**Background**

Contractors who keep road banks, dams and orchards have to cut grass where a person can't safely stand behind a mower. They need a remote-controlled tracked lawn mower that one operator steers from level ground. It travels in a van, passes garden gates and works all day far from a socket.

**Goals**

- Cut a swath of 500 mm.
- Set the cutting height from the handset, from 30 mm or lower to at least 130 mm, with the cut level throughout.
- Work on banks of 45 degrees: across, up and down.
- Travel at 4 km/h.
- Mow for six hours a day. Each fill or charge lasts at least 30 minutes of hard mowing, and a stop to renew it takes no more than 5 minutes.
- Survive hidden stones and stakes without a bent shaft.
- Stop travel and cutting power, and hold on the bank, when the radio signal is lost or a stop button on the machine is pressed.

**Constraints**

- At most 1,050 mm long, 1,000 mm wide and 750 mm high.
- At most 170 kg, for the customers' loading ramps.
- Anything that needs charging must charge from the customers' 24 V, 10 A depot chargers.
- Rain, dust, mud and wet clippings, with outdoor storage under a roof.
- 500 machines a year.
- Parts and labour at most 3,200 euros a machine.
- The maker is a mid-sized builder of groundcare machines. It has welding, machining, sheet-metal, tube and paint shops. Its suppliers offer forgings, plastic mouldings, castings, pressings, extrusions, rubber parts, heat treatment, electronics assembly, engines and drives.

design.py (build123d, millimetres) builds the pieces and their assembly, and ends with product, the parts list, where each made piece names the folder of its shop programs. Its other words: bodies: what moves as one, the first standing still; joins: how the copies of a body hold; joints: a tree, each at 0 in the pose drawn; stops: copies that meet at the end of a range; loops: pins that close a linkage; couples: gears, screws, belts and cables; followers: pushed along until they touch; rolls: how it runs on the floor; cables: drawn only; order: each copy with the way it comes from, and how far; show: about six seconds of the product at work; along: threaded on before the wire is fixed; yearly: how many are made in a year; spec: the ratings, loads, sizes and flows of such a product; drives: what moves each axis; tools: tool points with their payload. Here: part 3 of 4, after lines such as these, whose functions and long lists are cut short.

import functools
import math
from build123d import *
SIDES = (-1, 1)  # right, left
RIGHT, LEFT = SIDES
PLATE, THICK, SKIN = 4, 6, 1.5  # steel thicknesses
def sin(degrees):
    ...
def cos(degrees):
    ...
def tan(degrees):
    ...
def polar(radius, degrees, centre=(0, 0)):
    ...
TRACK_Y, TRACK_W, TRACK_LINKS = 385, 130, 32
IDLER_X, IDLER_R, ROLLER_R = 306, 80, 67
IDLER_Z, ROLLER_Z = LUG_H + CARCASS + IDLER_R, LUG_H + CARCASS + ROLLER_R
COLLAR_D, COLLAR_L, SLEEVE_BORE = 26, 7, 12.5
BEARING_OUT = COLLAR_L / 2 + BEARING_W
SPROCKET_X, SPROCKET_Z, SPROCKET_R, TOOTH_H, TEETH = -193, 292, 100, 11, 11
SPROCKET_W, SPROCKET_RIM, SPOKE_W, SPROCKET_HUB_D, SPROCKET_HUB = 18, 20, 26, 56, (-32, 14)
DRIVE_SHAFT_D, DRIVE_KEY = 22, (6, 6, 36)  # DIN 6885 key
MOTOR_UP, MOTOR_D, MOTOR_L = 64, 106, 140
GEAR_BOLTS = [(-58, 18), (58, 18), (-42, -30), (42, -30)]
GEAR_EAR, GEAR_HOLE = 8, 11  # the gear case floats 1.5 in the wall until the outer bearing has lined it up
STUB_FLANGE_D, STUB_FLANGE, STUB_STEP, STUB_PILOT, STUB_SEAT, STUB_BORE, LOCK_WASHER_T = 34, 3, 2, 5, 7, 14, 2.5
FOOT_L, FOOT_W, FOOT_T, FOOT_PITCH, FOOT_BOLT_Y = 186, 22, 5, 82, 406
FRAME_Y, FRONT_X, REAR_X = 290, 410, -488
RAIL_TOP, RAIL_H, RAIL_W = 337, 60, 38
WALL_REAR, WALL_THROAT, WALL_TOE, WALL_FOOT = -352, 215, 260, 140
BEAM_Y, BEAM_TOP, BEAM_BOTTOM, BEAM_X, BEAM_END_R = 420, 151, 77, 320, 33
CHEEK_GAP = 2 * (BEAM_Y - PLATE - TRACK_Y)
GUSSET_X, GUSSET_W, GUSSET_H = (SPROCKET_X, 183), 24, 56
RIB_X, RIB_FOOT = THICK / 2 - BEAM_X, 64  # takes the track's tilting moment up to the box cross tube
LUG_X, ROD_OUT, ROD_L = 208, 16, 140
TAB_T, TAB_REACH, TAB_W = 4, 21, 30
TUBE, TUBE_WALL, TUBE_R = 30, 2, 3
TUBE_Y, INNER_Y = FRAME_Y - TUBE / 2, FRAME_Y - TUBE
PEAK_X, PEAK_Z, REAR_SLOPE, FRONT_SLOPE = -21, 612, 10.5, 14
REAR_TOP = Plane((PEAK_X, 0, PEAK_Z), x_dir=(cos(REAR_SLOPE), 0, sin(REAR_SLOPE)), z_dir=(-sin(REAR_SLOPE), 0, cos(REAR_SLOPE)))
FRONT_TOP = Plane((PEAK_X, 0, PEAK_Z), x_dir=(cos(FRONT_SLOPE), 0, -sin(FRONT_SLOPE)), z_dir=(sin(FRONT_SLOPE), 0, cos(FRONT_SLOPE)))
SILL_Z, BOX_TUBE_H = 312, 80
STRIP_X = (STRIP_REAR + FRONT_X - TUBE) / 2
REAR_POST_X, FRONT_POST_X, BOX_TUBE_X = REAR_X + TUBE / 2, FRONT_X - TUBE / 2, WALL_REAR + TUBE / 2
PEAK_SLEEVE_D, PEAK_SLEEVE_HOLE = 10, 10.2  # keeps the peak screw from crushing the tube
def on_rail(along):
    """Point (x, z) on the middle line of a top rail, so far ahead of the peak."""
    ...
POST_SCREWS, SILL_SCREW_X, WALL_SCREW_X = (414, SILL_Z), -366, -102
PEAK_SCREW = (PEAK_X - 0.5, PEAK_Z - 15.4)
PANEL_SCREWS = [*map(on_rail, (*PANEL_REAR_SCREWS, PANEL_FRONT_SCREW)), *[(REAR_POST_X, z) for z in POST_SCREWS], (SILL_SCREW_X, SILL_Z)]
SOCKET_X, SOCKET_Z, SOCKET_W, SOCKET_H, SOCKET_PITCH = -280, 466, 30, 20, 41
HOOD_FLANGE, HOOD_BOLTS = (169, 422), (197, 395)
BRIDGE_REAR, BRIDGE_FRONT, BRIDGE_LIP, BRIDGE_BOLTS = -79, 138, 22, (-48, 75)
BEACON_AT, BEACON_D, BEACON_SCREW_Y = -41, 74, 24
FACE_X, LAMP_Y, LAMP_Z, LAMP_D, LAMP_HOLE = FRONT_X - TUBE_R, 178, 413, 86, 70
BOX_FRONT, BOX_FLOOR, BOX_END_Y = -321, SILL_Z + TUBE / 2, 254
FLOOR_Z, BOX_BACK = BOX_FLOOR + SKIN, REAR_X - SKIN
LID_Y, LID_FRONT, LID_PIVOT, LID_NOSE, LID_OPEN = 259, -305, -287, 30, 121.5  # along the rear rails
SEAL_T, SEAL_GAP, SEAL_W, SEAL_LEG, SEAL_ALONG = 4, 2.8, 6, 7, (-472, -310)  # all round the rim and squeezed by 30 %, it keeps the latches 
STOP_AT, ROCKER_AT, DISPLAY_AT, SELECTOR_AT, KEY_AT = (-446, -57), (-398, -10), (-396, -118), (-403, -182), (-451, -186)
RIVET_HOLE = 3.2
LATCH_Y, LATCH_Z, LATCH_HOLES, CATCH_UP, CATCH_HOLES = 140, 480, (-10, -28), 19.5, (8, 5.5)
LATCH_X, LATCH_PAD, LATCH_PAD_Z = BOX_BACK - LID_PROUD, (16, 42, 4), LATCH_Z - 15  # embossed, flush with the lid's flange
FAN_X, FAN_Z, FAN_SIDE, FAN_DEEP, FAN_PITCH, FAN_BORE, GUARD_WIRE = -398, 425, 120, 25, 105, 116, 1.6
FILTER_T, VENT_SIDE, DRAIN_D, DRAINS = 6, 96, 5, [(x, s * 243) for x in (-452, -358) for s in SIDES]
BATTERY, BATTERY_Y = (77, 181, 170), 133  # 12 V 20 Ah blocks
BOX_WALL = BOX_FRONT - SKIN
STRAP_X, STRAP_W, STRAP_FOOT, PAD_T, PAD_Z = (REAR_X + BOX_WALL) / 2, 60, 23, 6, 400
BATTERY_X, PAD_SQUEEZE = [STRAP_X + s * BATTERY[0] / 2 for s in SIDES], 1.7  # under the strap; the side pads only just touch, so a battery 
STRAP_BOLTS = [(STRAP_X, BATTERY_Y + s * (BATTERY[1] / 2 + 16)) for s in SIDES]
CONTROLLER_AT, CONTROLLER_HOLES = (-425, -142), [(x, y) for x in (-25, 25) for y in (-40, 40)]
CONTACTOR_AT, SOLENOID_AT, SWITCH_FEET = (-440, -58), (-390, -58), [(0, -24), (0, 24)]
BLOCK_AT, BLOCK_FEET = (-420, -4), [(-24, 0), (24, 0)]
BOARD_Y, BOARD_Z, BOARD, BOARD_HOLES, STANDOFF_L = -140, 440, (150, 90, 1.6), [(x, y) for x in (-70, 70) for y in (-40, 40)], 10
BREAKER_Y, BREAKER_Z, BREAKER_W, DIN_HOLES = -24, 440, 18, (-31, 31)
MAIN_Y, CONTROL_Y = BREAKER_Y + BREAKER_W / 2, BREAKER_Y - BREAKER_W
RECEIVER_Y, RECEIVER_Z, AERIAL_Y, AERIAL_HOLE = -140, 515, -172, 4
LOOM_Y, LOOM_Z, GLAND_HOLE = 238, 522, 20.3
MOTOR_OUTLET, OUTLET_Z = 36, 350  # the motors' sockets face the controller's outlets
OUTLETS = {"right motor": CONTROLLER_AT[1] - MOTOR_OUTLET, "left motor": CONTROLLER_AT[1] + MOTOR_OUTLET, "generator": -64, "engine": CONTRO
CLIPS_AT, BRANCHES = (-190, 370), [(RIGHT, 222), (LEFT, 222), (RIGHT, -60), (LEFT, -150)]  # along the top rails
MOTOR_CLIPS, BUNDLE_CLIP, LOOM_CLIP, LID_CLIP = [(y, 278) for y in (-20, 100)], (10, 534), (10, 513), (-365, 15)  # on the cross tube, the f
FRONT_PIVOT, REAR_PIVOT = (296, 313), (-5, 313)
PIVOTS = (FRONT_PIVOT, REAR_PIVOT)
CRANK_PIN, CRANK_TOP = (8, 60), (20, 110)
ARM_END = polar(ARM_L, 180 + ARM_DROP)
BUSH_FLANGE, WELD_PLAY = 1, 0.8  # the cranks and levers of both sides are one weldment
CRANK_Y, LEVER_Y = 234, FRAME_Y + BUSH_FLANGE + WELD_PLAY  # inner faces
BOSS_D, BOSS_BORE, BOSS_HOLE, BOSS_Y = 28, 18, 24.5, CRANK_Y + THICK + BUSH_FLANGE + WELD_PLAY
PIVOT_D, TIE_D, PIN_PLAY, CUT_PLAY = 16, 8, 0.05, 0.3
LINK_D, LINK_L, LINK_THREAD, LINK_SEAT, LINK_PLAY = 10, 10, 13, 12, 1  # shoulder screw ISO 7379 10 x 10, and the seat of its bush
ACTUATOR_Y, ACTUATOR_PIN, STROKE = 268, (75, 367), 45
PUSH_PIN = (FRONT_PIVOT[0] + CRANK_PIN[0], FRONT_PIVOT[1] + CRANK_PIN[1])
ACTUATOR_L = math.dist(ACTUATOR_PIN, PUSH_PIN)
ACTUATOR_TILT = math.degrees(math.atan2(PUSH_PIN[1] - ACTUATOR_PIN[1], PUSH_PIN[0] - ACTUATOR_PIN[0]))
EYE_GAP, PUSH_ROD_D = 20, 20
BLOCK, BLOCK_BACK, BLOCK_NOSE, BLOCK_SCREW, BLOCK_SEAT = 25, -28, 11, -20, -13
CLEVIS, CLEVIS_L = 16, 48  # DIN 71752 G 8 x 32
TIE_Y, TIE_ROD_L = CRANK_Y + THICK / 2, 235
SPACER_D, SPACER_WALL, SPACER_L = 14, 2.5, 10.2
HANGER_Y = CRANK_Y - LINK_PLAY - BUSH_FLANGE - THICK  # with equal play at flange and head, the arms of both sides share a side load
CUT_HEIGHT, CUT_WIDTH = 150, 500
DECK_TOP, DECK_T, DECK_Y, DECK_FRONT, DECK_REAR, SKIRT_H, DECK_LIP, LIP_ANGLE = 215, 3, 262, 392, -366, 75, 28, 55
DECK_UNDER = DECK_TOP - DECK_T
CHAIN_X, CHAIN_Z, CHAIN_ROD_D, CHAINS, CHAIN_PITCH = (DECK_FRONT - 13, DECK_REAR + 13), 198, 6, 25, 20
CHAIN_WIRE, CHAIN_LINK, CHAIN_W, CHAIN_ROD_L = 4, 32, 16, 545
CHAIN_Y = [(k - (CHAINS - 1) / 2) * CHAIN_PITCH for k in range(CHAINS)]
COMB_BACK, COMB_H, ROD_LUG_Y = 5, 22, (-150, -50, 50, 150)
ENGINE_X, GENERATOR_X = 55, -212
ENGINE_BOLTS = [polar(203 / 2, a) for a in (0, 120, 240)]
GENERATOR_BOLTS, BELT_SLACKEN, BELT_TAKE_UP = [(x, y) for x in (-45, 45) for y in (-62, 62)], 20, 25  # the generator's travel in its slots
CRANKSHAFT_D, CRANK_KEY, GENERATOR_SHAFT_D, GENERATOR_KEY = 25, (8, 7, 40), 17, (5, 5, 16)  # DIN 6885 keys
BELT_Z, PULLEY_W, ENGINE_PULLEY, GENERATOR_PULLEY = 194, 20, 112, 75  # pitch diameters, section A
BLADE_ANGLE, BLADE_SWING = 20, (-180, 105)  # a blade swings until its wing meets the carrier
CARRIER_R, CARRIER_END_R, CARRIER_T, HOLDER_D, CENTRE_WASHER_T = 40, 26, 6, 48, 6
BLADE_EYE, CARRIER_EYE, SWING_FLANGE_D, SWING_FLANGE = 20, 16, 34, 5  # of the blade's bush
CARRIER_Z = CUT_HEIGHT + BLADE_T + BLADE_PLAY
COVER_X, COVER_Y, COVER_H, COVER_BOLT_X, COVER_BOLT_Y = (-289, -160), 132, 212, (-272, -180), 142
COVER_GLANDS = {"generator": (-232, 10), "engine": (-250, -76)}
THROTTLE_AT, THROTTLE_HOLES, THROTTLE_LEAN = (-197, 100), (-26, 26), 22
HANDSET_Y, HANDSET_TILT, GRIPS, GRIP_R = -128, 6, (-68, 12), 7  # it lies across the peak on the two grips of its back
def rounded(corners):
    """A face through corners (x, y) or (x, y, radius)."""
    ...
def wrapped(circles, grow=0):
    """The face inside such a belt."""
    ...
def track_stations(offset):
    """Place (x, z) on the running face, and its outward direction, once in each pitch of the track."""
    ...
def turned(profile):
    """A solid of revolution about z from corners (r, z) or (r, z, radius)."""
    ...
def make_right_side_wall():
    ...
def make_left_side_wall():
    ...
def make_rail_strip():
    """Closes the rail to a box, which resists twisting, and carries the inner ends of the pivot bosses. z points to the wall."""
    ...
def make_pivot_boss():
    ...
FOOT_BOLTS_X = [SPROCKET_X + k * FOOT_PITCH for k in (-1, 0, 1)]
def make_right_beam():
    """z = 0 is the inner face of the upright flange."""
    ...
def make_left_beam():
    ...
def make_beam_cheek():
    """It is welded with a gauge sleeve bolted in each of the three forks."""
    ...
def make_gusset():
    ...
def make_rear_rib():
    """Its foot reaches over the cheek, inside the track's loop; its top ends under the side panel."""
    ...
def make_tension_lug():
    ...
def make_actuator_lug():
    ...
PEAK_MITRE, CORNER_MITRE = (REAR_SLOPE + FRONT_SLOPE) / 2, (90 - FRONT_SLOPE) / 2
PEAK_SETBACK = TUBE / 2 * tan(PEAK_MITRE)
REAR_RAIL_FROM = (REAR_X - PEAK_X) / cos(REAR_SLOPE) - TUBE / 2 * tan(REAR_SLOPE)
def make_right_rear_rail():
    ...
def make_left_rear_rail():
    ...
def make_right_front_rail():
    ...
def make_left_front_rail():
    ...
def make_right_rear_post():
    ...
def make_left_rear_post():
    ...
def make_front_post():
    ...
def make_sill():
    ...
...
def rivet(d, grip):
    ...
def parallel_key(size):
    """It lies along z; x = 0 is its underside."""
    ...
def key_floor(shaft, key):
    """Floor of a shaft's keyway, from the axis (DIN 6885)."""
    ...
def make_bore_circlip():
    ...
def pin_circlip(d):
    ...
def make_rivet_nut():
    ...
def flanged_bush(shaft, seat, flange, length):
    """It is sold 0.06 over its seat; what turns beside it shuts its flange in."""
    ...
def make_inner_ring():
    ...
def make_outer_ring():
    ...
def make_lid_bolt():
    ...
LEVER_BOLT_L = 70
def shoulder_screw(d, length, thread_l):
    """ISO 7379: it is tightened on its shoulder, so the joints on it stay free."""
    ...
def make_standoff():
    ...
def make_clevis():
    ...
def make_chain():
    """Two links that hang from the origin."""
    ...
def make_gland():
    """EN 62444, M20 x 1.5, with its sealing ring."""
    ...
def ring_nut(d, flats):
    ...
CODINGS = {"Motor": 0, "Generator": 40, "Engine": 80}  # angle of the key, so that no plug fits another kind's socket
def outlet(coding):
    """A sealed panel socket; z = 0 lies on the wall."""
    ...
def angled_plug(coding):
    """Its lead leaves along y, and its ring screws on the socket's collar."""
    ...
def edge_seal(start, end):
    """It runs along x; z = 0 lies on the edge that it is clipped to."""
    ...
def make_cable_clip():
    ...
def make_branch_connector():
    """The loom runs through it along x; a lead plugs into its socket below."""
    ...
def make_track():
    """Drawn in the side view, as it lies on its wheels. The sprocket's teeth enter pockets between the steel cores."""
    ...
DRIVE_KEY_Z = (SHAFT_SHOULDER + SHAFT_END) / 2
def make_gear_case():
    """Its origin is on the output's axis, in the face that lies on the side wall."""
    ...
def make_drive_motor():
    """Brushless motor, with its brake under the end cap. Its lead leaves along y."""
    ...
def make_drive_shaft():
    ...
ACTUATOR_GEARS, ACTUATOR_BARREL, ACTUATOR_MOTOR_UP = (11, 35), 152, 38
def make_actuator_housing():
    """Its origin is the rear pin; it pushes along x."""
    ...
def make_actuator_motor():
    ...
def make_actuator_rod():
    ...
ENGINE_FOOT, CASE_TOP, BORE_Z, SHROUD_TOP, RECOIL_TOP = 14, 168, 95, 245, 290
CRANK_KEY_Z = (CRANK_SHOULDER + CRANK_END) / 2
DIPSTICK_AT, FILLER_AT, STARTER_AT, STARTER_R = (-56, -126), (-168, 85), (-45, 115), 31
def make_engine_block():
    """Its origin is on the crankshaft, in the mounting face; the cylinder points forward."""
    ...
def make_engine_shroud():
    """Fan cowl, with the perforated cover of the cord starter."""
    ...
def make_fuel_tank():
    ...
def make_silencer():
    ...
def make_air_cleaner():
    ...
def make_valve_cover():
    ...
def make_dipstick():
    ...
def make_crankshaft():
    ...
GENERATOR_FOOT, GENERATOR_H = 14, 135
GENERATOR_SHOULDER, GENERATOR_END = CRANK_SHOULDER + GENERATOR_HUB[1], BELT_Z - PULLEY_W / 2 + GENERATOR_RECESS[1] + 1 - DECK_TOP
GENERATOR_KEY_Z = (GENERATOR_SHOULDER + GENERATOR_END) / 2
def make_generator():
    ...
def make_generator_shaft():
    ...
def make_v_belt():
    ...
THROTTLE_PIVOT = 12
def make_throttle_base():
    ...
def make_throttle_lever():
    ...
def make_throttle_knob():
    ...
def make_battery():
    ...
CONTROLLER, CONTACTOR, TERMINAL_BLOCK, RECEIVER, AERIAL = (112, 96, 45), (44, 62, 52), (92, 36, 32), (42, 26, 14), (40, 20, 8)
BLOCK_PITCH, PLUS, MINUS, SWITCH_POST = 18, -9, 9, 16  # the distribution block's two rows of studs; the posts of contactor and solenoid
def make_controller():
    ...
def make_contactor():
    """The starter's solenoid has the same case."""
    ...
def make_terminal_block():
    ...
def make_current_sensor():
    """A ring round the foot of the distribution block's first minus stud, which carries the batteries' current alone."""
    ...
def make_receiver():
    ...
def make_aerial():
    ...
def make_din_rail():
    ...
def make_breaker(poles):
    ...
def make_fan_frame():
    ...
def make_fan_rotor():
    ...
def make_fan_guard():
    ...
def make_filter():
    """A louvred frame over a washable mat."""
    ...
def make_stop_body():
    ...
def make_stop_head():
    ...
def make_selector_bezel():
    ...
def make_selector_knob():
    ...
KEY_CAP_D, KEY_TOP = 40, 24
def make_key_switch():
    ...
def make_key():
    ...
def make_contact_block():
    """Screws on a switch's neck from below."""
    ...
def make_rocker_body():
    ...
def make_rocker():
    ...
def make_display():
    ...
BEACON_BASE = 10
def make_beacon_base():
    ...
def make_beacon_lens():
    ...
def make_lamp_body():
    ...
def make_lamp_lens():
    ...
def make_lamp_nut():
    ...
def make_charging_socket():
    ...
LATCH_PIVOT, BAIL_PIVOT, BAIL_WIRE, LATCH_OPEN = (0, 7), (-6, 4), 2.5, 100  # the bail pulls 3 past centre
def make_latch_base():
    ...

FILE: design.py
def make_latch_lever():
    with BuildPart() as lever:
        with BuildSketch(Plane.XZ):
            add(wrapped([(*LATCH_PIVOT, 5.5), (-37, 11.5, 1), (*BAIL_PIVOT, 2.5)]))
            with Locations(LATCH_PIVOT):
                Circle(1.55, mode=Mode.SUBTRACT)
            with Locations(BAIL_PIVOT):
                Circle(BAIL_WIRE / 2 + 0.05, mode=Mode.SUBTRACT)
        extrude(amount=6.5, both=True)
        with BuildSketch(Plane.XZ):
            Polygon((-40, 0), (10, 0), (10, 14), (0, 14), (0, 11.5), (-40, 11.5), align=None)
        extrude(amount=5.5, both=True, mode=Mode.SUBTRACT)
    return lever.part


def make_latch_bail():
    x, z, end = *BAIL_PIVOT, CATCH_UP + BAIL_WIRE / 2 + 0.05
    with BuildPart() as bail:
        with BuildLine():
            path = FilletPolyline((x, -5.5, z), (x, -10, z), (end, -10, z), (end, 10, z), (x, 10, z), (x, 5.5, z), radius=2)
        with BuildSketch(Plane(path @ 0, z_dir=path % 0)):
            Circle(BAIL_WIRE / 2)
        sweep(path=path)
    return bail.part


def make_latch_catch():
    with BuildPart() as catch:
        with Locations((6, 0, 0)):
            Box(12, 20, 1, align=ON_TOP)
        with BuildSketch(Plane.XZ):
            add(rounded([(-1, 0), (0, 0), (0, 7), (1.2, 8.5), (0.4, 9), (-1, 7.4)]))
        extrude(amount=5, both=True)
        with Locations(*[(CATCH_HOLES[0], s * CATCH_HOLES[1], 1) for s in SIDES]):
            Hole(RIVET_HOLE / 2)
    return catch.part


HANDSET_FACE = Plane((0, 0, 44), x_dir=(cos(5), 0, -sin(5)), z_dir=(sin(5), 0, cos(5)))
HANDSET_HALF, GIMBALS, GIMBAL_R = 87, [(10, s * 44) for s in SIDES], 29


def make_handset_case():
    """It lies on its back; x runs toward the aerial."""
    with BuildPart() as case:
        with BuildSketch():
            add(rounded([(-80, -HANDSET_HALF, 16), (66, -HANDSET_HALF, 26), (66, HANDSET_HALF, 26), (-80, HANDSET_HALF, 16)]))
        extrude(amount=60)
        split(bisect_by=HANDSET_FACE, keep=Keep.BOTTOM)
        fillet(case.faces().sort_by(Axis.Z)[-1].edges(), 7)
        chamfer(case.faces().sort_by(Axis.Z)[0].edges(), 5)
        with BuildSketch(HANDSET_FACE):  # the raised deck of the sticks, and the screen's plinth
            add(rounded([(-28, -79, 18), (58, -79, 20), (58, 79, 20), (-28, 79, 18)]))
        extrude(amount=6, taper=35)
        with BuildSketch(HANDSET_FACE):
            with Locations((-50, 0)):
                RectangleRounded(44, 110, 6)
        extrude(amount=4, taper=30)
        with BuildSketch(Plane.XZ):  # the aerial's hump
            add(rounded([(60, 12), (92, 16, 5), (88, 38, 8), (60, 37)]))
        extrude(amount=36, both=True)
        with BuildSketch(Plane.XZ):
            with Locations(*[(x, 0) for x in GRIPS]):
                Circle(GRIP_R)
        extrude(amount=60, both=True)
        with Locations(*[HANDSET_FACE.location * Pos(x, y, 6) for x, y in GIMBALS]):
            Cone(GIMBAL_R - 4, GIMBAL_R, 8, align=UNDER, mode=Mode.SUBTRACT)
    return case.part


def make_handset_stick():
    return turned([(0, -2), (GIMBAL_R - 5, -2), (GIMBAL_R - 5, 0), (9, 4), (2.5, 5), (2.5, 12), (4, 12), (4, 32, 1), (0, 32)])


def make_handset_screen():
    with BuildPart() as screen:
        Box(30, 70, 0.8, align=ON_TOP)
    return screen.part


def make_handset_knob():
    return turned([(0, 0), (6, 0), (5, 11, 1), (0, 11)])


def make_handset_plug():
    return turned([(0, 0), (4.5, 0), (4.5, 2, 1), (0, 2)])


def make_handset_toggle():
    return turned([(0, 0), (4, 0), (4, 4), (1.4, 4), (2, 16, 1), (0, 16)])


def make_handset_handle():
    with BuildPart() as handle:
        with BuildLine():
            path = FilletPolyline((66, -52, 9), (74, -52, 9), (96, -52, -6), (96, 52, -6), (74, 52, 9), (66, 52, 9), radius=10)
        with BuildSketch(Plane(path @ 0, z_dir=path % 0)):
            Circle(2.5)
        sweep(path=path)
    return handle.part


# Places


def facing(at, way, along=None):
    """The place at that point whose z points that way."""
    return Location(Plane(at, x_dir=along, z_dir=way))


def outward(side, x, y, z):
    """z points away from the middle, and y up."""
    return facing((x, side * y, z), (0, side, 0), (-side, 0, 0))


def inward(side, x, y, z):
    return outward(-side, x, -y, z)


def upright(side, y, thick, x=0, z=0):
    """For a plate drawn in the side view, whose inner face lies y from the middle."""
    return outward(RIGHT, x, y if side == RIGHT else -y - thick, z)


def up(z):
    return Location((0, 0, z))


def downward(x, y, z):
    return Location((x, y, z), (180, 0, 0))


def post(side, x, z):
    return facing((x, side * TUBE_Y, z), (-1, 0, 0), (0, 0, 1))


def across(x, half, z):
    return facing((x, -half, z), (0, 0, 1), (0, 1, 0))


def below_rail(side, along):
    return (REAR_TOP if along < 0 else FRONT_TOP).location * Pos(along, side * TUBE_Y, -TUBE)


def behind(x, y, z):
    """z points to the rear, and y up."""
    return facing((x, y, z), (-1, 0, 0), (0, -1, 0))


def ahead(x, y, z):
    return facing((x, y, z), (1, 0, 0), (0, 1, 0))


POCKET_ANGLE = min((a for x, z, a in track_stations(0.5) if z > SPROCKET_Z + SPROCKET_R * cos(20)), key=lambda a: abs(a % 360 - 90))
GEARS = [outward(s, SPROCKET_X, FRAME_Y, SPROCKET_Z) for s in SIDES]
SHAFTS = [gear * Rot(0, 0, 90 + s * (90 - POCKET_ANGLE)) for s, gear in zip(SIDES, GEARS)]
HUB_END = TRACK_Y - FRAME_Y + SPROCKET_HUB[1]
IDLERS = [(s, end) for s in SIDES for end in SIDES]  # right rear, right front, left rear, left front
WHEEL_SPOTS = [*[(s, end * IDLER_X, IDLER_Z) for s, end in IDLERS], *[(s, 0, ROLLER_Z) for s in SIDES]]
WHEELS = [outward(s, x, TRACK_Y, z) for s, x, z in WHEEL_SPOTS]
BEARINGS = [*[place * up(z) for place in WHEELS for z in (-BEARING_OUT, COLLAR_L / 2)], *[gear * up(HUB_END + STUB_FLANGE + STUB_STEP) for gear in GEARS]]
CHEEK_OUT, WASHER_T = CHEEK_GAP / 2 + PLATE, 2.5
AXLE_HEADS = [CHEEK_OUT + TAB_T + WASHER_T] * 4 + [CHEEK_OUT + 3] * 2
RAIL_BOLTS = [inward(s, x, INNER_Y, z) for s in SIDES for x, z in map(on_rail, (*BRIDGE_BOLTS, *HOOD_BOLTS))]
LID_BOLTS = [inward(s, on_rail(LID_PIVOT)[0], INNER_Y, on_rail(LID_PIVOT)[1]) for s in SIDES]
PIVOT_SPOTS = [(s, x, z) for x, z in PIVOTS for s in SIDES]  # front right, front left, rear right, rear left
HANGERS = [(s, x + ARM_END[0], z + ARM_END[1]) for s, x, z in PIVOT_SPOTS]
TIE_PIN = (REAR_PIVOT[0] + CRANK_PIN[0], REAR_PIVOT[1] + CRANK_PIN[1])
ACTUATORS = [Location((ACTUATOR_PIN[0], s * ACTUATOR_Y, ACTUATOR_PIN[1]), (0, -ACTUATOR_TILT, 0)) for s in SIDES]
BLOCK_SPOT = polar(ACTUATOR_L + BLOCK_SCREW, ACTUATOR_TILT, ACTUATOR_PIN)
TIE_ENDS = [(s, x, way) for s in SIDES for x, way in ((TIE_PIN[0], 1), (PUSH_PIN[0], -1))]
ENGINE, GENERATOR = Location((ENGINE_X, 0, DECK_TOP)), Location((GENERATOR_X, 0, DECK_TOP))
CRANK = Location((ENGINE_X, 0, 0), (0, 0, BLADE_ANGLE))
THROTTLE = Location((*THROTTLE_AT, DECK_TOP + COVER_H))
THROTTLE_LEVER = THROTTLE * Location((0, 0, THROTTLE_PIVOT), (0, -THROTTLE_LEAN, 0))
LID, BEACON = REAR_TOP.location, REAR_TOP.location * Pos(BEACON_AT, 0)
REAR_GRIP = GRIP_R * tan(PEAK_MITRE) - (GRIPS[1] - GRIPS[0]) * sin(FRONT_SLOPE + HANDSET_TILT) / sin(2 * PEAK_MITRE)
HANDSET = REAR_TOP.location * Location((REAR_GRIP, HANDSET_Y, GRIP_R), (0, REAR_SLOPE - HANDSET_TILT, 0)) * Pos(-GRIPS[0], 0)
LATCHES = [facing((LATCH_X, s * LATCH_Y, LATCH_Z), (-1, 0, 0), (0, 0, 1)) for s in SIDES]

FAN = inward(RIGHT, FAN_X, BOX_END_Y - SKIN, FAN_Z)
LAMPS = [ahead(FACE_X, s * LAMP_Y, LAMP_Z) for s in SIDES]
SOCKET = outward(LEFT, SOCKET_X, FRAME_Y + SKIN, SOCKET_Z)
SWINGS = [CRANK * Location((x, y, CUT_HEIGHT), (0, 0, turn)) for (x, y), turn in zip(CARRIER_EYES, (180, 0))]
WALL_OUTLETS = [ahead(BOX_FRONT, y, OUTLET_Z) * Rot(0, 0, 180 if name == "left motor" else 0) for name, y in OUTLETS.items()]
GLANDS = [*[ahead(BOX_FRONT, s * LOOM_Y, LOOM_Z) * Rot(0, 0, 30) for s in SIDES], *[Location((*at, DECK_TOP + COVER_H)) for at in COVER_GLANDS.values()]]
LEAD_CLIPS = [*[behind(WALL_REAR + TUBE, y, z) for y, z in MOTOR_CLIPS], ahead(BOX_WALL, *BUNDLE_CLIP), ahead(BOX_WALL, *LOOM_CLIP), LID * Location((*LID_CLIP, -SKIN), (0, 0, 90))]

if __name__ == "__main__":
    strip, boss, cheek, gusset, tension_lug, actuator_lug = make_rail_strip(), make_pivot_boss(), make_beam_cheek(), make_gusset(), make_tension_lug(), make_actuator_lug()
    front_post, sill, panel, rivet_nut, bush = make_front_post(), make_sill(), make_side_panel(), make_rivet_nut(), flanged_bush(PIVOT_D, BOSS_BORE, 24, 11)
    track, idler, roller, sprocket, stub = make_track(), make_idler(), make_roller(), make_sprocket(), make_sprocket_stub()
    inner_ring, outer_ring, bore_circlip, sleeve, distance_ring = make_inner_ring(), make_outer_ring(), make_bore_circlip(), make_axle_sleeve(), make_distance_ring()
    tab, tension_rod, support, foot, cup = make_tension_tab(), threaded_rod(10, ROD_L), make_support_plate(), make_support_foot(), make_bearing_cup()
    gear_case, motor, drive_shaft, drive_key = make_gear_case(), make_drive_motor(), make_drive_shaft(), parallel_key(DRIVE_KEY)
    front_crank, rear_crank, lever, spacer, rod_block, clevis = make_front_crank(), make_rear_crank(), make_lift_lever(), make_lever_spacer(), make_rod_block(), make_clevis()
    front_pin, rear_pin, arm_boss, tie_pin = make_front_pivot_pin(), make_rear_pivot_pin(), make_arm_boss(), make_tie_pin()
    pivot_clip, tie_clip, deck_screw, hanger_bush = pin_circlip(PIVOT_D), pin_circlip(TIE_D), shoulder_screw(LINK_D, LINK_L, LINK_THREAD), flanged_bush(LINK_D, LINK_SEAT, 18, THICK)
    housing, actuator_motor, actuator_rod, tie_rod = make_actuator_housing(), make_actuator_motor(), make_actuator_rod(), threaded_rod(8, TIE_ROD_L)
    hanger, comb, chain, chain_rod, blade = make_deck_hanger(), make_chain_comb(), make_chain(), threaded_rod(CHAIN_ROD_D, CHAIN_ROD_L), make_blade()
    battery, contactor, standoff, gland, clip, contact_block = make_battery(), make_contactor(), make_standoff(), make_gland(), make_cable_clip(), make_contact_block()
    lamp_body, lamp_lens, lamp_nut, lid_bolt, pad = make_lamp_body(), make_lamp_lens(), make_lamp_nut(), make_lid_bolt(), make_battery_pad()
    latch_base, latch_lever, latch_bail, latch_catch = make_latch_base(), make_latch_lever(), make_latch_bail(), make_latch_catch()
    stick, handset_knob, toggle, air_filter, branch = make_handset_stick(), make_handset_knob(), make_handset_toggle(), make_filter(), make_branch_connector()
    rod_lug, lever_bolt, lid_seal, cross_seal = make_rod_lug(), shoulder_screw(TIE_D, LEVER_BOLT_L, 11), edge_seal(*SEAL_ALONG), edge_seal(2 - BOX_END_Y, BOX_END_Y - 2)
    rib, flange_nut, carriage_bolt, blade_bush, blade_bolt, blade_nut = make_rear_rib(), make_flange_nut(), make_carriage_bolt(), make_blade_bush(), make_blade_bolt(), make_blade_nut()
    motor_socket, motor_plug, gland_nut, outlet_nut = outlet(CODINGS["Motor"]), angled_plug(CODINGS["Motor"]), ring_nut(20, 24), ring_nut(22, 27)
    washer_12, roller_washer, latch_rivet, rail_rivet = washer(13, 24, WASHER_T), washer(13, 30, 3), rivet(3, SKIN + 1), rivet(4, SKIN + 1)
    assembly = Compound(children=[
        upright(RIGHT, FRAME_Y - PLATE, 0) * make_right_side_wall(),  # Right side wall-1
        upright(LEFT, FRAME_Y - PLATE, 0) * make_left_side_wall(),  # Left side wall-1
        *[outward(s, STRIP_X, FRAME_Y - RAIL_W, 0) * strip for s in SIDES],  # Rail strip
        *[outward(s, x, BOSS_Y, z) * boss for s, x, z in PIVOT_SPOTS],  # Pivot boss
        upright(RIGHT, BEAM_Y - PLATE, 0) * make_right_beam(),  # Right beam-1
        upright(LEFT, BEAM_Y - PLATE, 0) * make_left_beam(),  # Left beam-1
        *[upright(s, TRACK_Y - CHEEK_OUT, PLATE) * cheek for s in SIDES],  # Beam cheek
        *[facing((x, s * FRAME_Y, BEAM_TOP), (s, 0, 0), (0, s, 0)) * gusset for s in SIDES for x in GUSSET_X],  # Gusset
        *[facing((RIB_X, s * FRAME_Y, BEAM_TOP), (s, 0, 0), (0, s, 0)) * rib for s in SIDES],  # Rear rib
        *[facing((end * LUG_X, s * BEAM_Y, IDLER_Z), (s, 0, 0), (0, s, 0)) * tension_lug for s, end in IDLERS],  # Tension lug
        *[upright(s, y, PLATE, *ACTUATOR_PIN) * actuator_lug for s in SIDES for y in (ACTUATOR_Y - EYE_GAP / 2 - PLATE, ACTUATOR_Y + EYE_GAP / 2)],  # Actuator lug
        across(FRONT_POST_X, FRAME_Y - PLATE, RAIL_TOP - RAIL_H / 2) * make_front_cross_tube(),  # Front cross tube-1
        across(BOX_TUBE_X, FRAME_Y - PLATE, BOX_FLOOR - BOX_TUBE_H / 2) * make_box_cross_tube(),  # Box cross tube-1
        across(REAR_POST_X, INNER_Y, SILL_Z) * make_rear_cross_tube(),  # Rear cross tube-1
        *[facing((REAR_X + TUBE, s * TUBE_Y, SILL_Z), (0, 0, -s), (1, 0, 0)) * sill for s in SIDES],  # Sill
        post(RIGHT, REAR_POST_X, SILL_Z - TUBE / 2) * make_right_rear_post(),  # Right rear post-1
        post(LEFT, REAR_POST_X, SILL_Z - TUBE / 2) * make_left_rear_post(),  # Left rear post-1
        *[post(s, FRONT_POST_X, RAIL_TOP) * front_post for s in SIDES],  # Front post
        LID * Pos(REAR_RAIL_FROM, -TUBE_Y, -TUBE / 2) * make_right_rear_rail(),  # Right rear rail-1
        LID * Pos(REAR_RAIL_FROM, TUBE_Y, -TUBE / 2) * make_left_rear_rail(),  # Left rear rail-1
        FRONT_TOP.location * Pos(PEAK_SETBACK, -TUBE_Y, -TUBE / 2) * make_right_front_rail(),  # Right front rail-1
        FRONT_TOP.location * Pos(PEAK_SETBACK, TUBE_Y, -TUBE / 2) * make_left_front_rail(),  # Left front rail-1
        ahead(FACE_X - SKIN, 0, 0) * make_front_face(),  # Front face-1
        Location() * make_box_tray(),  # Box tray-1
        upright(RIGHT, BOX_END_Y - SKIN, SKIN) * make_fan_end(),  # Fan end-1
        upright(LEFT, BOX_END_Y - SKIN, SKIN) * make_battery_end(),  # Battery end-1
        behind(REAR_X, 0, 0) * make_box_back(),  # Box back-1
        *[outward(s, x, FRAME_Y, z) * rivet_nut for s in SIDES for x, z in PANEL_SCREWS],  # Rivet nut
        *[place * rivet_nut for place in RAIL_BOLTS + LID_BOLTS],  # Rivet nut
        *[outward(s, WALL_SCREW_X, FRAME_Y, SILL_Z) * rivet_nut for s in SIDES],  # Rivet nut
        *[place * bush for s, x, z in PIVOT_SPOTS for place in (outward(s, x, FRAME_Y, z), inward(s, x, BOSS_Y, z))],  # Pivot bush

        *[upright(s, FRAME_Y, SKIN) * panel for s in SIDES],  # Side panel
        *[outward(s, x, FRAME_Y + SKIN, z) * socket_screw(6, 16, True) for s in SIDES for x, z in (*PANEL_SCREWS, (WALL_SCREW_X, SILL_Z))],  # Panel screw
        *[outward(s, PEAK_SCREW[0], FRAME_Y + SKIN, PEAK_SCREW[1]) * socket_screw(6, 40, True) for s in SIDES],  # Peak screw
        *[outward(s, PEAK_SCREW[0], INNER_Y, PEAK_SCREW[1]) * washer(6.4, PEAK_SLEEVE_D, TUBE - TUBE_WALL) for s in SIDES],  # Peak sleeve
        *[inward(s, PEAK_SCREW[0], INNER_Y, PEAK_SCREW[1]) * nut(6, True) for s in SIDES],  # Peak nut
        FRONT_TOP.location * make_hood(),  # Hood-1
        Location((PEAK_X, 0, PEAK_Z)) * make_bridge(),  # Bridge-1
        *[place * up(SKIN) * socket_screw(6, 16, True) for place in RAIL_BOLTS],  # Top screw
        LID * make_lid(),  # Lid-1
        *[LID * Pos(0, s * (BOX_END_Y - SKIN / 2), -SKIN - SEAL_GAP) * lid_seal for s in SIDES],  # Lid seal
        *[Location((x + SKIN / 2, 0, z), (0, 0, 90)) * cross_seal for x, z in ((BOX_WALL, FRONT_RIM), (BOX_BACK, BACK_RIM))],  # Cross seal
        *[place * lid_bolt for place in LID_BOLTS],  # Lid bolt
        *[place * latch_base for place in LATCHES],  # Latch base
        *[place * latch_lever for place in LATCHES],  # Latch lever
        *[place * latch_bail for place in LATCHES],  # Latch bail
        *[place * Pos(CATCH_UP, 0) * latch_catch for place in LATCHES],  # Latch catch
        *[behind(LATCH_X - 1, y, z) * latch_rivet for y, z in LATCH_RIVETS + CATCH_RIVETS],  # Latch rivet

        *[outward(RIGHT, 0, -s * TRACK_Y, 0) * track for s in SIDES],  # Track
        *[place * idler for place in WHEELS[:4]],  # Idler
        *[place * roller for place in WHEELS[4:]],  # Roller
        *[place * inner_ring for place in BEARINGS],  # Bearing inner ring
        *[place * outer_ring for place in BEARINGS],  # Bearing outer ring
        *[place * up(BEARING_OUT + 0.05) * bore_circlip for place in WHEELS],  # Bore circlip
        *[place * sleeve for place in WHEELS],  # Axle sleeve
        *[place * up(z) * distance_ring for place in WHEELS for z in (-BEARING_OUT - RING_L, BEARING_OUT)],  # Distance ring
        *[place * up(z) * hex_bolt(12, 100) for place, z in zip(WHEELS, AXLE_HEADS)],  # Axle bolt
        *[place * up(-CHEEK_OUT - WASHER_T) * washer_12 for place in WHEELS],  # Axle washer
        *[place * up(CHEEK_OUT + TAB_T) * washer_12 for place in WHEELS[:4]],  # Axle washer
        *[place * up(CHEEK_OUT) * roller_washer for place in WHEELS[4:]],  # Roller washer
        *[place * downward(0, 0, -CHEEK_OUT - WASHER_T) * nut(12, True) for place in WHEELS],  # Axle nut
        *[facing((end * IDLER_X, s * BEAM_Y, IDLER_Z), (0, s, 0), (end, 0, 0)) * tab for s, end in IDLERS],  # Tension tab
        *[facing((end * (IDLER_X - TAB_REACH), s * (BEAM_Y + ROD_OUT), IDLER_Z), (end, 0, 0)) * tension_rod for s, end in IDLERS],  # Tension rod
        *[facing((end * (LUG_X + k * THICK / 2), s * (BEAM_Y + ROD_OUT), IDLER_Z), (end * k, 0, 0), (0, 0, 1)) * nut(10) for k in (1, -1) for s, end in IDLERS],  # Tension nut
        *[place * gear_case for place in GEARS],  # Gear case
        *[place * Pos(0, MOTOR_UP) * motor for place in GEARS],  # Drive motor
        *[place * drive_shaft for place in SHAFTS],  # Drive shaft
        *[place * Pos(x, y, GEAR_EAR) * socket_screw(8, 25) for place in GEARS for x, y in GEAR_BOLTS],  # Gear screw
        *[place * downward(x, y, -PLATE) * flange_nut for place in GEARS for x, y in GEAR_BOLTS],  # Gear nut
        *[place * Pos(key_floor(DRIVE_SHAFT_D, DRIVE_KEY), 0, DRIVE_KEY_Z) * drive_key for place in SHAFTS],  # Drive key
        *[place * up(TRACK_Y - FRAME_Y) * sprocket for place in SHAFTS],  # Sprocket
        *[place * up(HUB_END) * stub for place in SHAFTS],  # Sprocket stub
        *[place * up(HUB_END + STUB_SEAT) * washer(8.7, 13.5, LOCK_WASHER_T) for place in SHAFTS],  # Stub washer
        *[place * up(HUB_END + STUB_SEAT + LOCK_WASHER_T) * socket_screw(8, 35) for place in SHAFTS],  # Stub screw
        *[outward(s, SPROCKET_X, BEAM_Y, SPROCKET_Z) * support for s in SIDES],  # Support plate
        *[inward(s, SPROCKET_X, BEAM_Y, SPROCKET_Z) * cup for s in SIDES],  # Bearing cup
        *[facing((SPROCKET_X, s * FOOT_BOLT_Y, BEAM_TOP), (0, 0, 1), (s, 0, 0)) * foot for s in SIDES],  # Support foot
        *[Location((x, s * FOOT_BOLT_Y, BEAM_TOP + FOOT_T)) * hex_bolt(8, 20, 18) for s in SIDES for x in FOOT_BOLTS_X[1:]],  # Foot bolt
        *[Location((FOOT_BOLTS_X[0], s * FOOT_BOLT_Y, BEAM_TOP + FOOT_T)) * hex_bolt(8, 16, 18) for s in SIDES],  # Rear foot bolt
        *[downward(x, s * FOOT_BOLT_Y, BEAM_TOP - PLATE) * nut(8) for s in SIDES for x in FOOT_BOLTS_X[::2]],  # Foot nut
        *[downward(SPROCKET_X, s * FOOT_BOLT_Y, BEAM_TOP - PLATE) * nut(8, True) for s in SIDES],  # Middle foot nut

        *[upright(s, CRANK_Y, THICK, *FRONT_PIVOT) * front_crank for s in SIDES],  # Front crank
        *[upright(s, LEVER_Y, THICK, *FRONT_PIVOT) * lever for s in SIDES],  # Lift lever
        outward(LEFT, FRONT_PIVOT[0] + CRANK_TOP[0], -CROSS_TUBE_L / 2, FRONT_PIVOT[1] + CRANK_TOP[1]) * make_lever_tube(),  # Lever tube-1
        *[upright(s, CRANK_Y, THICK, *REAR_PIVOT) * rear_crank for s in SIDES],  # Rear crank
        *[outward(s, x, LEVER_Y + THICK, z) * front_pin for s, x, z in PIVOT_SPOTS[:2]],  # Front pivot pin
        *[outward(s, x, FRAME_Y + BUSH_FLANGE + 0.1, z) * rear_pin for s, x, z in PIVOT_SPOTS[2:]],  # Rear pivot pin
        *[inward(s, x, CRANK_Y - WELD_PLAY - 0.05, z) * pivot_clip for s, x, z in PIVOT_SPOTS[:2]],  # Pivot circlip
        *[inward(s, x, CRANK_Y - 0.25, z) * pivot_clip for s, x, z in PIVOT_SPOTS[2:]],  # Pivot circlip
        *[outward(s, x, CRANK_Y + THICK, z) * arm_boss for s, x, z in HANGERS],  # Arm boss
        *[outward(s, x, HANGER_Y + THICK, z) * hanger_bush for s, x, z in HANGERS],  # Hanger bush
        *[inward(s, x, HANGER_Y - LINK_PLAY, z) * deck_screw for s, x, z in HANGERS],  # Deck screw
        *[facing((x, s * TIE_Y, TIE_PIN[1]), (0, 0, 1), (way, 0, 0)) * clevis for s, x, way in TIE_ENDS],  # Clevis
        *[facing((x + way * CLEVIS_L, s * TIE_Y, TIE_PIN[1]), (way, 0, 0), (0, 0, 1)) * nut(8) for s, x, way in TIE_ENDS],  # Tie nut
        *[ahead((TIE_PIN[0] + PUSH_PIN[0] + TIE_ROD_L) / 2, s * TIE_Y, TIE_PIN[1]) * tie_rod for s in SIDES],  # Tie rod
        *[outward(s, TIE_PIN[0], TIE_Y + CLEVIS / 2, TIE_PIN[1]) * tie_pin for s in SIDES],  # Tie pin
        *[inward(s, TIE_PIN[0], TIE_Y - CLEVIS / 2 - 0.25, TIE_PIN[1]) * tie_clip for s in SIDES],  # Tie circlip
        *[place * housing for place in ACTUATORS],  # Actuator housing
        *[place * ahead(ACTUATOR_GEARS[1], 0, ACTUATOR_MOTOR_UP) * actuator_motor for place in ACTUATORS],  # Actuator motor
        *[place * actuator_rod for place in ACTUATORS],  # Actuator rod
        *[place * Pos(ACTUATOR_L, 0) * rod_block for place in ACTUATORS],  # Rod block
        *[outward(s, ACTUATOR_PIN[0], ACTUATOR_Y + EYE_GAP / 2 + PLATE, ACTUATOR_PIN[1]) * socket_screw(6, 35) for s in SIDES],  # Actuator screw
        *[outward(s, BLOCK_SPOT[0], ACTUATOR_Y + BLOCK / 2, BLOCK_SPOT[1]) * socket_screw(6, 35) for s in SIDES],  # Actuator screw
        *[inward(s, ACTUATOR_PIN[0], ACTUATOR_Y - EYE_GAP / 2 - PLATE, ACTUATOR_PIN[1]) * nut(6, True) for s in SIDES],  # Actuator nut
        *[inward(s, BLOCK_SPOT[0], ACTUATOR_Y - BLOCK / 2, BLOCK_SPOT[1]) * nut(6, True) for s in SIDES],  # Actuator nut
        *[outward(s, PUSH_PIN[0], y, PUSH_PIN[1]) * spacer for s in SIDES for y in (ACTUATOR_Y - BLOCK / 2 - SPACER_L - 0.15, ACTUATOR_Y + BLOCK / 2 + 0.2)],  # Lever spacer
        *[outward(s, PUSH_PIN[0], LEVER_Y + THICK, PUSH_PIN[1]) * lever_bolt for s in SIDES],  # Lever bolt
        *[outward(s, PUSH_PIN[0], LEVER_Y + THICK - LEVER_BOLT_L, PUSH_PIN[1]) * washer(8.1, 16, 0.8) for s in SIDES],  # Lever washer
        *[inward(s, PUSH_PIN[0], LEVER_Y + THICK - LEVER_BOLT_L, PUSH_PIN[1]) * nut(6, True) for s in SIDES],  # Lever nut

        up(DECK_TOP) * make_deck(),  # Deck-1
        *[upright(s, HANGER_Y, THICK, x, z) * hanger for s, x, z in HANGERS],  # Deck hanger
        *[ahead(x - math.copysign(COMB_BACK + DECK_T / 2, x), 0, DECK_UNDER) * comb for x in CHAIN_X],  # Chain comb
        *[outward(-math.copysign(1, x), x, y, CHAIN_Z) * rod_lug for x in CHAIN_X for y in ROD_LUG_Y],  # Rod lug
        *[outward(LEFT, x, CHAIN_ROD_L / 2, CHAIN_Z) * chain_rod for x in CHAIN_X],  # Chain rod
        *[outward(s, x, DECK_Y, CHAIN_Z) * nut(6, True) for x in CHAIN_X for s in SIDES],  # Chain nut
        *[Location((x, y, CHAIN_Z + CHAIN_ROD_D / 2)) * chain for x in CHAIN_X for y in CHAIN_Y],  # Chain
        ENGINE * make_engine_block(),  # Engine block-1
        ENGINE * make_engine_shroud(),  # Engine shroud-1
        ENGINE * make_fuel_tank(),  # Fuel tank-1
        ENGINE * make_silencer(),  # Silencer-1
        ENGINE * make_air_cleaner(),  # Air cleaner-1
        ENGINE * make_valve_cover(),  # Valve cover-1
        ENGINE * Pos(*DIPSTICK_AT, CASE_TOP) * make_dipstick(),  # Dipstick-1
        CRANK * up(DECK_TOP) * make_crankshaft(),  # Crankshaft-1
        *[ENGINE * downward(x, y, -DECK_T) * hex_bolt(8, 16, 18) for x, y in ENGINE_BOLTS],  # Engine bolt
        CRANK * Pos(key_floor(CRANKSHAFT_D, CRANK_KEY), 0, DECK_TOP + CRANK_KEY_Z) * parallel_key(CRANK_KEY),  # Crank key-1
        CRANK * up(BELT_Z) * make_engine_pulley(),  # Engine pulley-1
        CRANK * up(CARRIER_Z) * make_blade_hub(),  # Blade hub-1
        CRANK * up(CARRIER_Z) * make_blade_carrier(),  # Blade carrier-1
        *[place * blade for place in SWINGS],  # Blade
        *[place * blade_bush for place in SWINGS],  # Blade bush
        *[place * downward(0, 0, -SWING_FLANGE) * blade_bolt for place in SWINGS],  # Blade bolt
        *[place * up(SWING_GRIP + CARRIER_T) * blade_nut for place in SWINGS],  # Blade nut
        CRANK * downward(0, 0, CARRIER_Z) * washer(10.5, 40, CENTRE_WASHER_T),  # Centre washer-1
        CRANK * downward(0, 0, CARRIER_Z - CENTRE_WASHER_T) * hex_bolt(10, 30),  # Centre bolt-1
        GENERATOR * make_generator(),  # Generator-1
        GENERATOR * make_generator_shaft(),  # Generator shaft-1
        *[GENERATOR * downward(x, y, -DECK_T) * carriage_bolt for x, y in GENERATOR_BOLTS],  # Generator bolt
        *[GENERATOR * Pos(x, y, GENERATOR_FOOT) * flange_nut for x, y in GENERATOR_BOLTS],  # Generator nut
        GENERATOR * Pos(key_floor(GENERATOR_SHAFT_D, GENERATOR_KEY), 0, GENERATOR_KEY_Z) * parallel_key(GENERATOR_KEY),  # Generator key-1
        Location((GENERATOR_X, 0, BELT_Z)) * make_generator_pulley(),  # Generator pulley-1
        GENERATOR * downward(0, 0, GENERATOR_END - 1) * washer(8.4, 23, 4),  # Pulley washer-1
        GENERATOR * downward(0, 0, GENERATOR_END - 5) * socket_screw(8, 20),  # Pulley screw-1
        up(BELT_Z) * make_v_belt(),  # V-belt-1
        up(DECK_UNDER) * make_belt_cover(),  # Belt cover-1
        up(DECK_TOP) * make_generator_cover(),  # Generator cover-1
        *[up(DECK_TOP) * place * rivet_nut for place in DECK_NUTS],  # Rivet nut
        *[up(DECK_TOP) * place * up(SKIN) * socket_screw(6, 16, True) for place in DECK_NUTS],  # Cover screw
        THROTTLE * make_throttle_base(),  # Throttle base-1
        THROTTLE_LEVER * make_throttle_lever(),  # Throttle lever-1
        THROTTLE_LEVER * make_throttle_knob(),  # Throttle knob-1
        *[THROTTLE * downward(x, 0, -SKIN) * pan_screw(4, 8) for x in THROTTLE_HOLES],  # Throttle screw

        *[Location((x, BATTERY_Y, FLOOR_Z), (0, 0, turn)) * battery for x, turn in zip(BATTERY_X, (0, 180))],  # Battery
        downward(STRAP_X, BATTERY_Y, FLOOR_Z + STRAP_H - SKIN) * pad,  # Battery pad-1
        facing((REAR_X, BATTERY_Y, PAD_Z), (1, 0, 0), (0, 0, 1)) * pad,  # Battery pad-2
        facing((BOX_WALL, BATTERY_Y, PAD_Z), (-1, 0, 0), (0, 0, 1)) * pad,  # Battery pad-3
        Location((STRAP_X, BATTERY_Y, FLOOR_Z)) * make_battery_strap(),  # Battery strap-1
        *[Location((x, y, FLOOR_Z + SKIN)) * socket_screw(6, 12, True) for x, y in STRAP_BOLTS],  # Strap screw
        *[downward(x, y, BOX_FLOOR) * nut(6, True) for x, y in STRAP_BOLTS],  # Strap nut
        Location((*CONTROLLER_AT, FLOOR_Z)) * make_controller(),  # Motor controller-1
        Location((*CONTACTOR_AT, FLOOR_Z)) * contactor,  # Contactor-1
        Location((*SOLENOID_AT, FLOOR_Z)) * contactor,  # Starter solenoid-1
        Location((*BLOCK_AT, FLOOR_Z)) * make_terminal_block(),  # Distribution block-1
        Location((BLOCK_AT[0] - 2 * BLOCK_PITCH, BLOCK_AT[1] + MINUS, FLOOR_Z + TERMINAL_BLOCK[2])) * make_current_sensor(),  # Current sensor-1
        *[downward(x, y, BOX_FLOOR) * pan_screw(4, 10) for x, y in FLOOR_HOLES],  # Floor screw

        behind(BOX_WALL, BREAKER_Y, BREAKER_Z) * make_din_rail(),  # Mounting rail-1
        *[ahead(BOX_FRONT, BREAKER_Y + y, BREAKER_Z) * rail_rivet for y in DIN_HOLES],  # Rail rivet
        behind(BOX_WALL, MAIN_Y, BREAKER_Z) * make_breaker(2),  # Main breaker-1
        behind(BOX_WALL, CONTROL_Y, BREAKER_Z) * make_breaker(1),  # Control breaker-1
        behind(BOX_WALL - STANDOFF_L, BOARD_Y, BOARD_Z) * make_relay_board(),  # Relay board-1
        *[behind(BOX_WALL, y, z) * standoff for y, z in STANDOFFS],  # Standoff
        *[behind(BOX_WALL - STANDOFF_L - BOARD[2], y, z) * pan_screw(3, 6) for y, z in STANDOFFS],  # Board screw
        *[ahead(BOX_FRONT, y, z) * pan_screw(3, 6) for y, z in STANDOFFS],  # Board screw
        behind(BOX_WALL, RECEIVER_Y, RECEIVER_Z) * make_receiver(),  # Receiver-1
        ahead(BOX_FRONT, AERIAL_Y, RECEIVER_Z) * make_aerial(),  # Aerial-1
        FAN * make_fan_frame(),  # Fan frame-1
        FAN * make_fan_rotor(),  # Fan rotor-1
        *[outward(s, FAN_X, BOX_END_Y, FAN_Z) * air_filter for s in SIDES],  # Filter
        FAN * up(FAN_DEEP) * make_fan_guard(),  # Fan guard-1
        *[outward(RIGHT, x, BOX_END_Y + FILTER_T, z) * pan_screw(4, 45) for x, z in FAN_HOLES],  # Fan screw
        *[outward(LEFT, x, BOX_END_Y + FILTER_T, z) * pan_screw(4, 16) for x, z in FAN_HOLES],  # Filter screw
        *[inward(RIGHT, x, BOX_END_Y - SKIN - FAN_DEEP - GUARD_WIRE, z) * nut(4, True) for x, z in FAN_HOLES],  # Fan nut
        *[inward(LEFT, x, BOX_END_Y - SKIN, z) * nut(4, True) for x, z in FAN_HOLES],  # Filter nut
        *[place * gland for place in GLANDS],  # Cable gland
        *[place * downward(0, 0, -SKIN) * gland_nut for place in GLANDS],  # Gland nut
        *[place * motor_socket for place in WALL_OUTLETS[:2]],  # Motor socket
        *[place * motor_plug for place in WALL_OUTLETS[:2]],  # Motor plug
        WALL_OUTLETS[2] * outlet(CODINGS["Generator"]),  # Generator socket-1
        WALL_OUTLETS[2] * angled_plug(CODINGS["Generator"]),  # Generator plug-1
        WALL_OUTLETS[3] * outlet(CODINGS["Engine"]),  # Engine socket-1
        WALL_OUTLETS[3] * angled_plug(CODINGS["Engine"]),  # Engine plug-1
        *[place * downward(0, 0, -SKIN) * outlet_nut for place in WALL_OUTLETS],  # Outlet nut
        *[below_rail(s, along) * clip for s in SIDES for along in CLIPS_AT],  # Cable clip
        *[place * clip for place in LEAD_CLIPS],  # Cable clip
        *[below_rail(s, along) * branch for s, along in BRANCHES],  # Branch connector
        LID * Pos(*STOP_AT) * make_stop_body(),  # Stop button body-1
        LID * Pos(*STOP_AT) * make_stop_head(),  # Stop button head-1
        LID * Pos(*SELECTOR_AT) * make_selector_bezel(),  # Selector bezel-1
        LID * Pos(*SELECTOR_AT, 10) * make_selector_knob(),  # Selector knob-1
        LID * Pos(*KEY_AT) * make_key_switch(),  # Key switch-1
        LID * Pos(KEY_AT[0] - 8, KEY_AT[1], KEY_TOP) * make_key(),  # Key-1
        *[LID * Pos(*at, -SKIN) * contact_block for at in (STOP_AT, SELECTOR_AT, KEY_AT)],  # Contact block
        LID * Pos(*ROCKER_AT) * make_rocker_body(),  # Rocker body-1
        LID * Pos(*ROCKER_AT) * make_rocker(),  # Rocker-1
        LID * Pos(*DISPLAY_AT) * make_display(),  # Battery display-1
        BEACON * make_beacon_base(),  # Beacon base-1
        BEACON * up(BEACON_BASE) * make_beacon_lens(),  # Beacon lens-1
        *[BEACON * downward(0, s * BEACON_SCREW_Y, -SKIN) * pan_screw(4, 10) for s in SIDES],  # Beacon screw
        *[place * lamp_body for place in LAMPS],  # Lamp body
        *[place * lamp_lens for place in LAMPS],  # Lamp lens
        *[place * downward(0, 0, -SKIN) * lamp_nut for place in LAMPS],  # Lamp nut
        SOCKET * make_charging_socket(),  # Charging socket-1
        *[SOCKET * Pos(s * SOCKET_PITCH / 2, 0, 3) * pan_screw(4, 12) for s in SIDES],  # Socket screw
        *[SOCKET * downward(s * SOCKET_PITCH / 2, 0, -SKIN) * nut(4, True) for s in SIDES],  # Socket nut

        HANDSET * make_handset_case(),  # Handset case-1
        *[HANDSET * HANDSET_FACE.location * Pos(x, y) * stick for x, y in GIMBALS],  # Handset stick
        HANDSET * HANDSET_FACE.location * Pos(-51, 0, 4) * make_handset_screen(),  # Handset screen-1
        HANDSET * HANDSET_FACE.location * Pos(45, 12, 6) * handset_knob,  # Handset knob-1
        *[HANDSET * HANDSET_FACE.location * Pos(45, s * 56, 6) * toggle for s in SIDES],  # Handset toggle
        *[HANDSET * facing((66, s * 48, 26), (1, 0, 0)) * toggle for s in SIDES],  # Handset toggle
        HANDSET * outward(RIGHT, -30, HANDSET_HALF, 18) * make_handset_plug(),  # Handset plug-1
        HANDSET * make_handset_handle(),  # Handset handle-1
    ])


# The product

GREEN, YELLOW, BLACK, ZINC, GILT = "#3fb52c paint", "#f5c518 paint", "black paint", "zinc steel", "#b9a56a zinc steel"


def made(name, finish, material="mild steel S235"):
    return {name: {"folder": name.lower().replace(" ", "_"), "material": material, "finish": finish}}


def family(names, finish, material="mild steel S235"):
    return {name: entry for one in names for name, entry in made(one, finish, material).items()}


def standard(size, *names, finish=ZINC):
    return {name: {"bought": size, "finish": finish} for name in names}


def sold(name, material, finish, grams, *threads, **more):
    return {"bought": name, "material": material, "finish": finish, "grams": grams, **({"threads": list(threads)} if threads else {}), **more}


def thread(d, start, end, at=(0, 0), male=False):
    return {"male": male, "d": d, "pitch": PITCHES[d], "from": [*at, start], "to": [*at, end]}


def tapped(d, holes, depth):
    return [thread(d, 0, depth, at) for at in holes]


def key_of(size, grams):
    return sold("parallel key DIN 6885 A {} x {} x {}".format(*size), "steel C45", "steel", grams)


def circlip_of(name, grams):
    return sold(name, "spring steel", "blackened spring steel", grams, flexible=True)


def c(name, *numbers):
    """Names of copies; the first one if no number is given."""
    return [f"{name}-{n}" for n in numbers or (1,)]


def first(name, count, skip=0):
    return c(name, *range(skip + 1, skip + count + 1))


def ones(*names, n=1):
    return [f"{name}-{n}" for name in names]


def put(copies, way=None, travel=60, **how):
    return {"put": copies, **({"from": list(way), "travel": travel} if way else {}), **how}


def group(name, steps, way=None, travel=60, **how):
    return [{"group": name, "steps": steps}, put([f"@{name}"], way, travel, **how)]


def scaled(way, length):
    return [length * v for v in way]


ABOVE, BELOW, FORE, AFT = (0, 0, 1), (0, 0, -1), (1, 0, 0), (-1, 0, 0)
PUSH = (cos(ACTUATOR_TILT), 0, sin(ACTUATOR_TILT))
LID_UP, LID_DOWN, HOOD_UP = tuple(REAR_TOP.z_dir), tuple(-REAR_TOP.z_dir), tuple(FRONT_TOP.z_dir)
HANDS = [(1, "right", (0, -1, 0), (0, 1, 0)), (2, "left", (0, 1, 0), (0, -1, 0))]  # number of its copies, name, from outside, from inside
ENGINE_NAME = "vertical-shaft four-stroke petrol engine 224 cc, 4.5 kW, 1.2 l tank, cord start, 24 V starter motor, and spring-applied flywheel brake with 24 V release magnet"
DRIVE_NAME = "brushless gear motor 24 V 750 W, 3250 rpm, gearbox 32:1, with Hall sensors and spring brake"
ACTUATOR_NAME = f"electric linear actuator 24 V, 1500 N, 6 mm/s, stroke {STROKE}, self-locking, with end switches"
GENERATOR_NAME = "permanent-magnet generator 1.5 kW with rectifier and regulator, 27.4 V float, limited to 54 A, with adjustable battery current limit and sensor input"
THROTTLE_NAME, FAN_NAME = "throttle lever with friction pivot", "axial fan 120 x 120 x 25, 24 V 4 W"
STOP_NAME, SELECTOR_NAME = "emergency stop button 22 mm, twist release", "selector switch 22 mm, spring return"
KEY_NAME, ROCKER_NAME = "key switch 22 mm with dust cap", "rocker switch 24 V 10 A, snap-in"
BEACON_NAME, LAMP_NAME = "LED beacon 24 V 3 W, amber", "LED headlamp 24 V 6 W, panel mount"
LATCH_NAME, HANDSET_NAME = "over-centre draw latch 60 mm with wire bail, 500 N", "radio handset 2.4 GHz, 8 channels, with four AA cells"
BEARING_NAME = "sealed deep-groove ball bearing 6204-2RS, 20 x 47 x 14"
NECK = thread(22, -14, -0.5, male=True)
FLANGE_NUT = sold("hex flange nut M8, serrated, class 8, zinc plated, DIN 6923", "steel, class 8", ZINC, 7, thread(8, 0, 8))
POLES = {"Motor": "3 poles of 50 A and 7 signal poles", "Generator": "2 poles of 60 A and 2 signal poles", "Engine": "2 poles of 60 A and 2 signal poles"}


def flange_bolt(length, grams):
    return sold(f"hex flange bolt M8 x {length}, serrated, class 8.8, zinc plated, DIN 6921", "steel, class 8.8", ZINC, grams, thread(8, 0, -length, male=True))


PIECES = {
    **family(["Right side wall", "Left side wall", "Right beam", "Left beam", "Beam cheek", "Rear rib"], GREEN, "structural steel S355"),
    **family(["Rail strip", "Pivot boss", "Gusset", "Tension lug", "Actuator lug", "Front cross tube", "Box cross tube", "Rear cross tube", "Sill",
              "Right rear post", "Left rear post", "Front post", "Right rear rail", "Left rear rail", "Right front rail", "Left front rail"], GREEN),
    **family(["Front face", "Box tray", "Fan end", "Battery end", "Box back", "Hood", "Lid"], GREEN, "steel DC01"),
    **family(["Side panel", "Bridge"], YELLOW, "steel DC01"),
    **family(["Belt cover", "Generator cover", "Battery strap"], BLACK, "steel DC01"),
    **family(["Support plate", "Bearing cup", "Support foot", "Lift lever", "Lever tube", "Arm boss", "Deck", "Deck hanger", "Chain comb", "Rod lug", "Blade hub"], BLACK),
    **family(["Front crank", "Rear crank", "Blade carrier"], BLACK, "structural steel S355"),
    **family(["Idler", "Roller"], BLACK, "cast iron"), **made("Sprocket", BLACK, "ductile iron"),
    **family(["Axle sleeve", "Distance ring", "Sprocket stub", "Engine pulley", "Generator pulley"], ZINC, "free-cutting steel 11SMnPb30"),
    **family(["Front pivot pin", "Rear pivot pin", "Tie pin"], ZINC, "steel C45"), **made("Blade bush", "blackened steel", "steel C45"),
    **made("Tension tab", GILT), **family(["Rod block", "Lever spacer"], ZINC),
    **made("Blade", BLACK, "alloy steel 42CrMo4"),
    **made("Battery pad", "black foam", "foam"),
    **made("Relay board", "green", "FR4"),
    **standard("ISO7380 M6x16", "Panel screw", finish="blackened steel"), **standard("ISO7380 M6x40", "Peak screw", finish="blackened steel"),
    **standard("ISO7380 M6x16", "Top screw", "Cover screw"), **standard("ISO7380 M6x12", "Strap screw"),
    **standard("ISO7040 M6", "Peak nut", "Actuator nut", "Chain nut", "Strap nut", "Lever nut"), **standard("ISO10511 M4", "Fan nut", "Filter nut", "Socket nut"),
    **standard("ISO7040 M8", "Middle foot nut"), **standard("ISO7040 M12", "Axle nut"),
    **standard("ISO4032 M10", "Tension nut"), **standard("ISO4032 M8", "Tie nut"), **standard("ISO4032 M8", "Foot nut", finish="steel"),
    **standard("ISO4017 M12x100", "Axle bolt", finish="blackened steel"),
    "Lever bolt": sold("shoulder screw ISO 7379 8 x 70, M6, class 12.9", "steel, class 12.9", "blackened steel", 35, thread(6, -LEVER_BOLT_L, -LEVER_BOLT_L - 11, male=True)),
    "Deck screw": sold("shoulder screw ISO 7379 10 x 10, M8, class 12.9", "steel, class 12.9", "blackened steel", 20, thread(8, -LINK_L, -LINK_L - LINK_THREAD, male=True)),
    "Generator bolt": sold("carriage bolt M8 x 30, DIN 603, class 8.8, zinc plated", "steel, class 8.8", ZINC, 16.5, thread(8, -8, -30, male=True)),
    "Blade nut": sold("all-metal lock nut with flange M10, class 10, zinc plated, DIN 6927", "steel, class 10", ZINC, 11.5, thread(10, 0, BLADE_NUT_H)),
    **standard("ISO10642 M10x30", "Blade bolt", finish="blackened steel"), **standard("ISO4017 M10x30", "Centre bolt"),  # class 10.9
    **standard("ISO4762 M8x25", "Gear screw"), **standard("ISO4762 M8x35", "Stub screw"), **standard("ISO4762 M8x20", "Pulley screw"),
    **standard("ISO4762 M6x35", "Actuator screw"),
    **standard("ISO7045 M4x8", "Throttle screw"), **standard("ISO7045 M4x10", "Floor screw", "Beacon screw"), **standard("ISO7045 M4x12", "Socket screw"),
    **standard("ISO7045 M4x45", "Fan screw"), **standard("ISO7045 M4x16", "Filter screw"), **standard("ISO7045 M3x6", "Board screw"),
    **standard("ISO7089 M12", "Axle washer"), **standard("RIVET 3x2.5", "Latch rivet"), **standard("RIVET 4x2.5", "Rail rivet"),
    **standard(f"ROD M10x{ROD_L}", "Tension rod", finish=GILT), **standard(f"ROD M8x{TIE_ROD_L}", "Tie rod"), **standard(f"ROD M6x{CHAIN_ROD_L}", "Chain rod"),
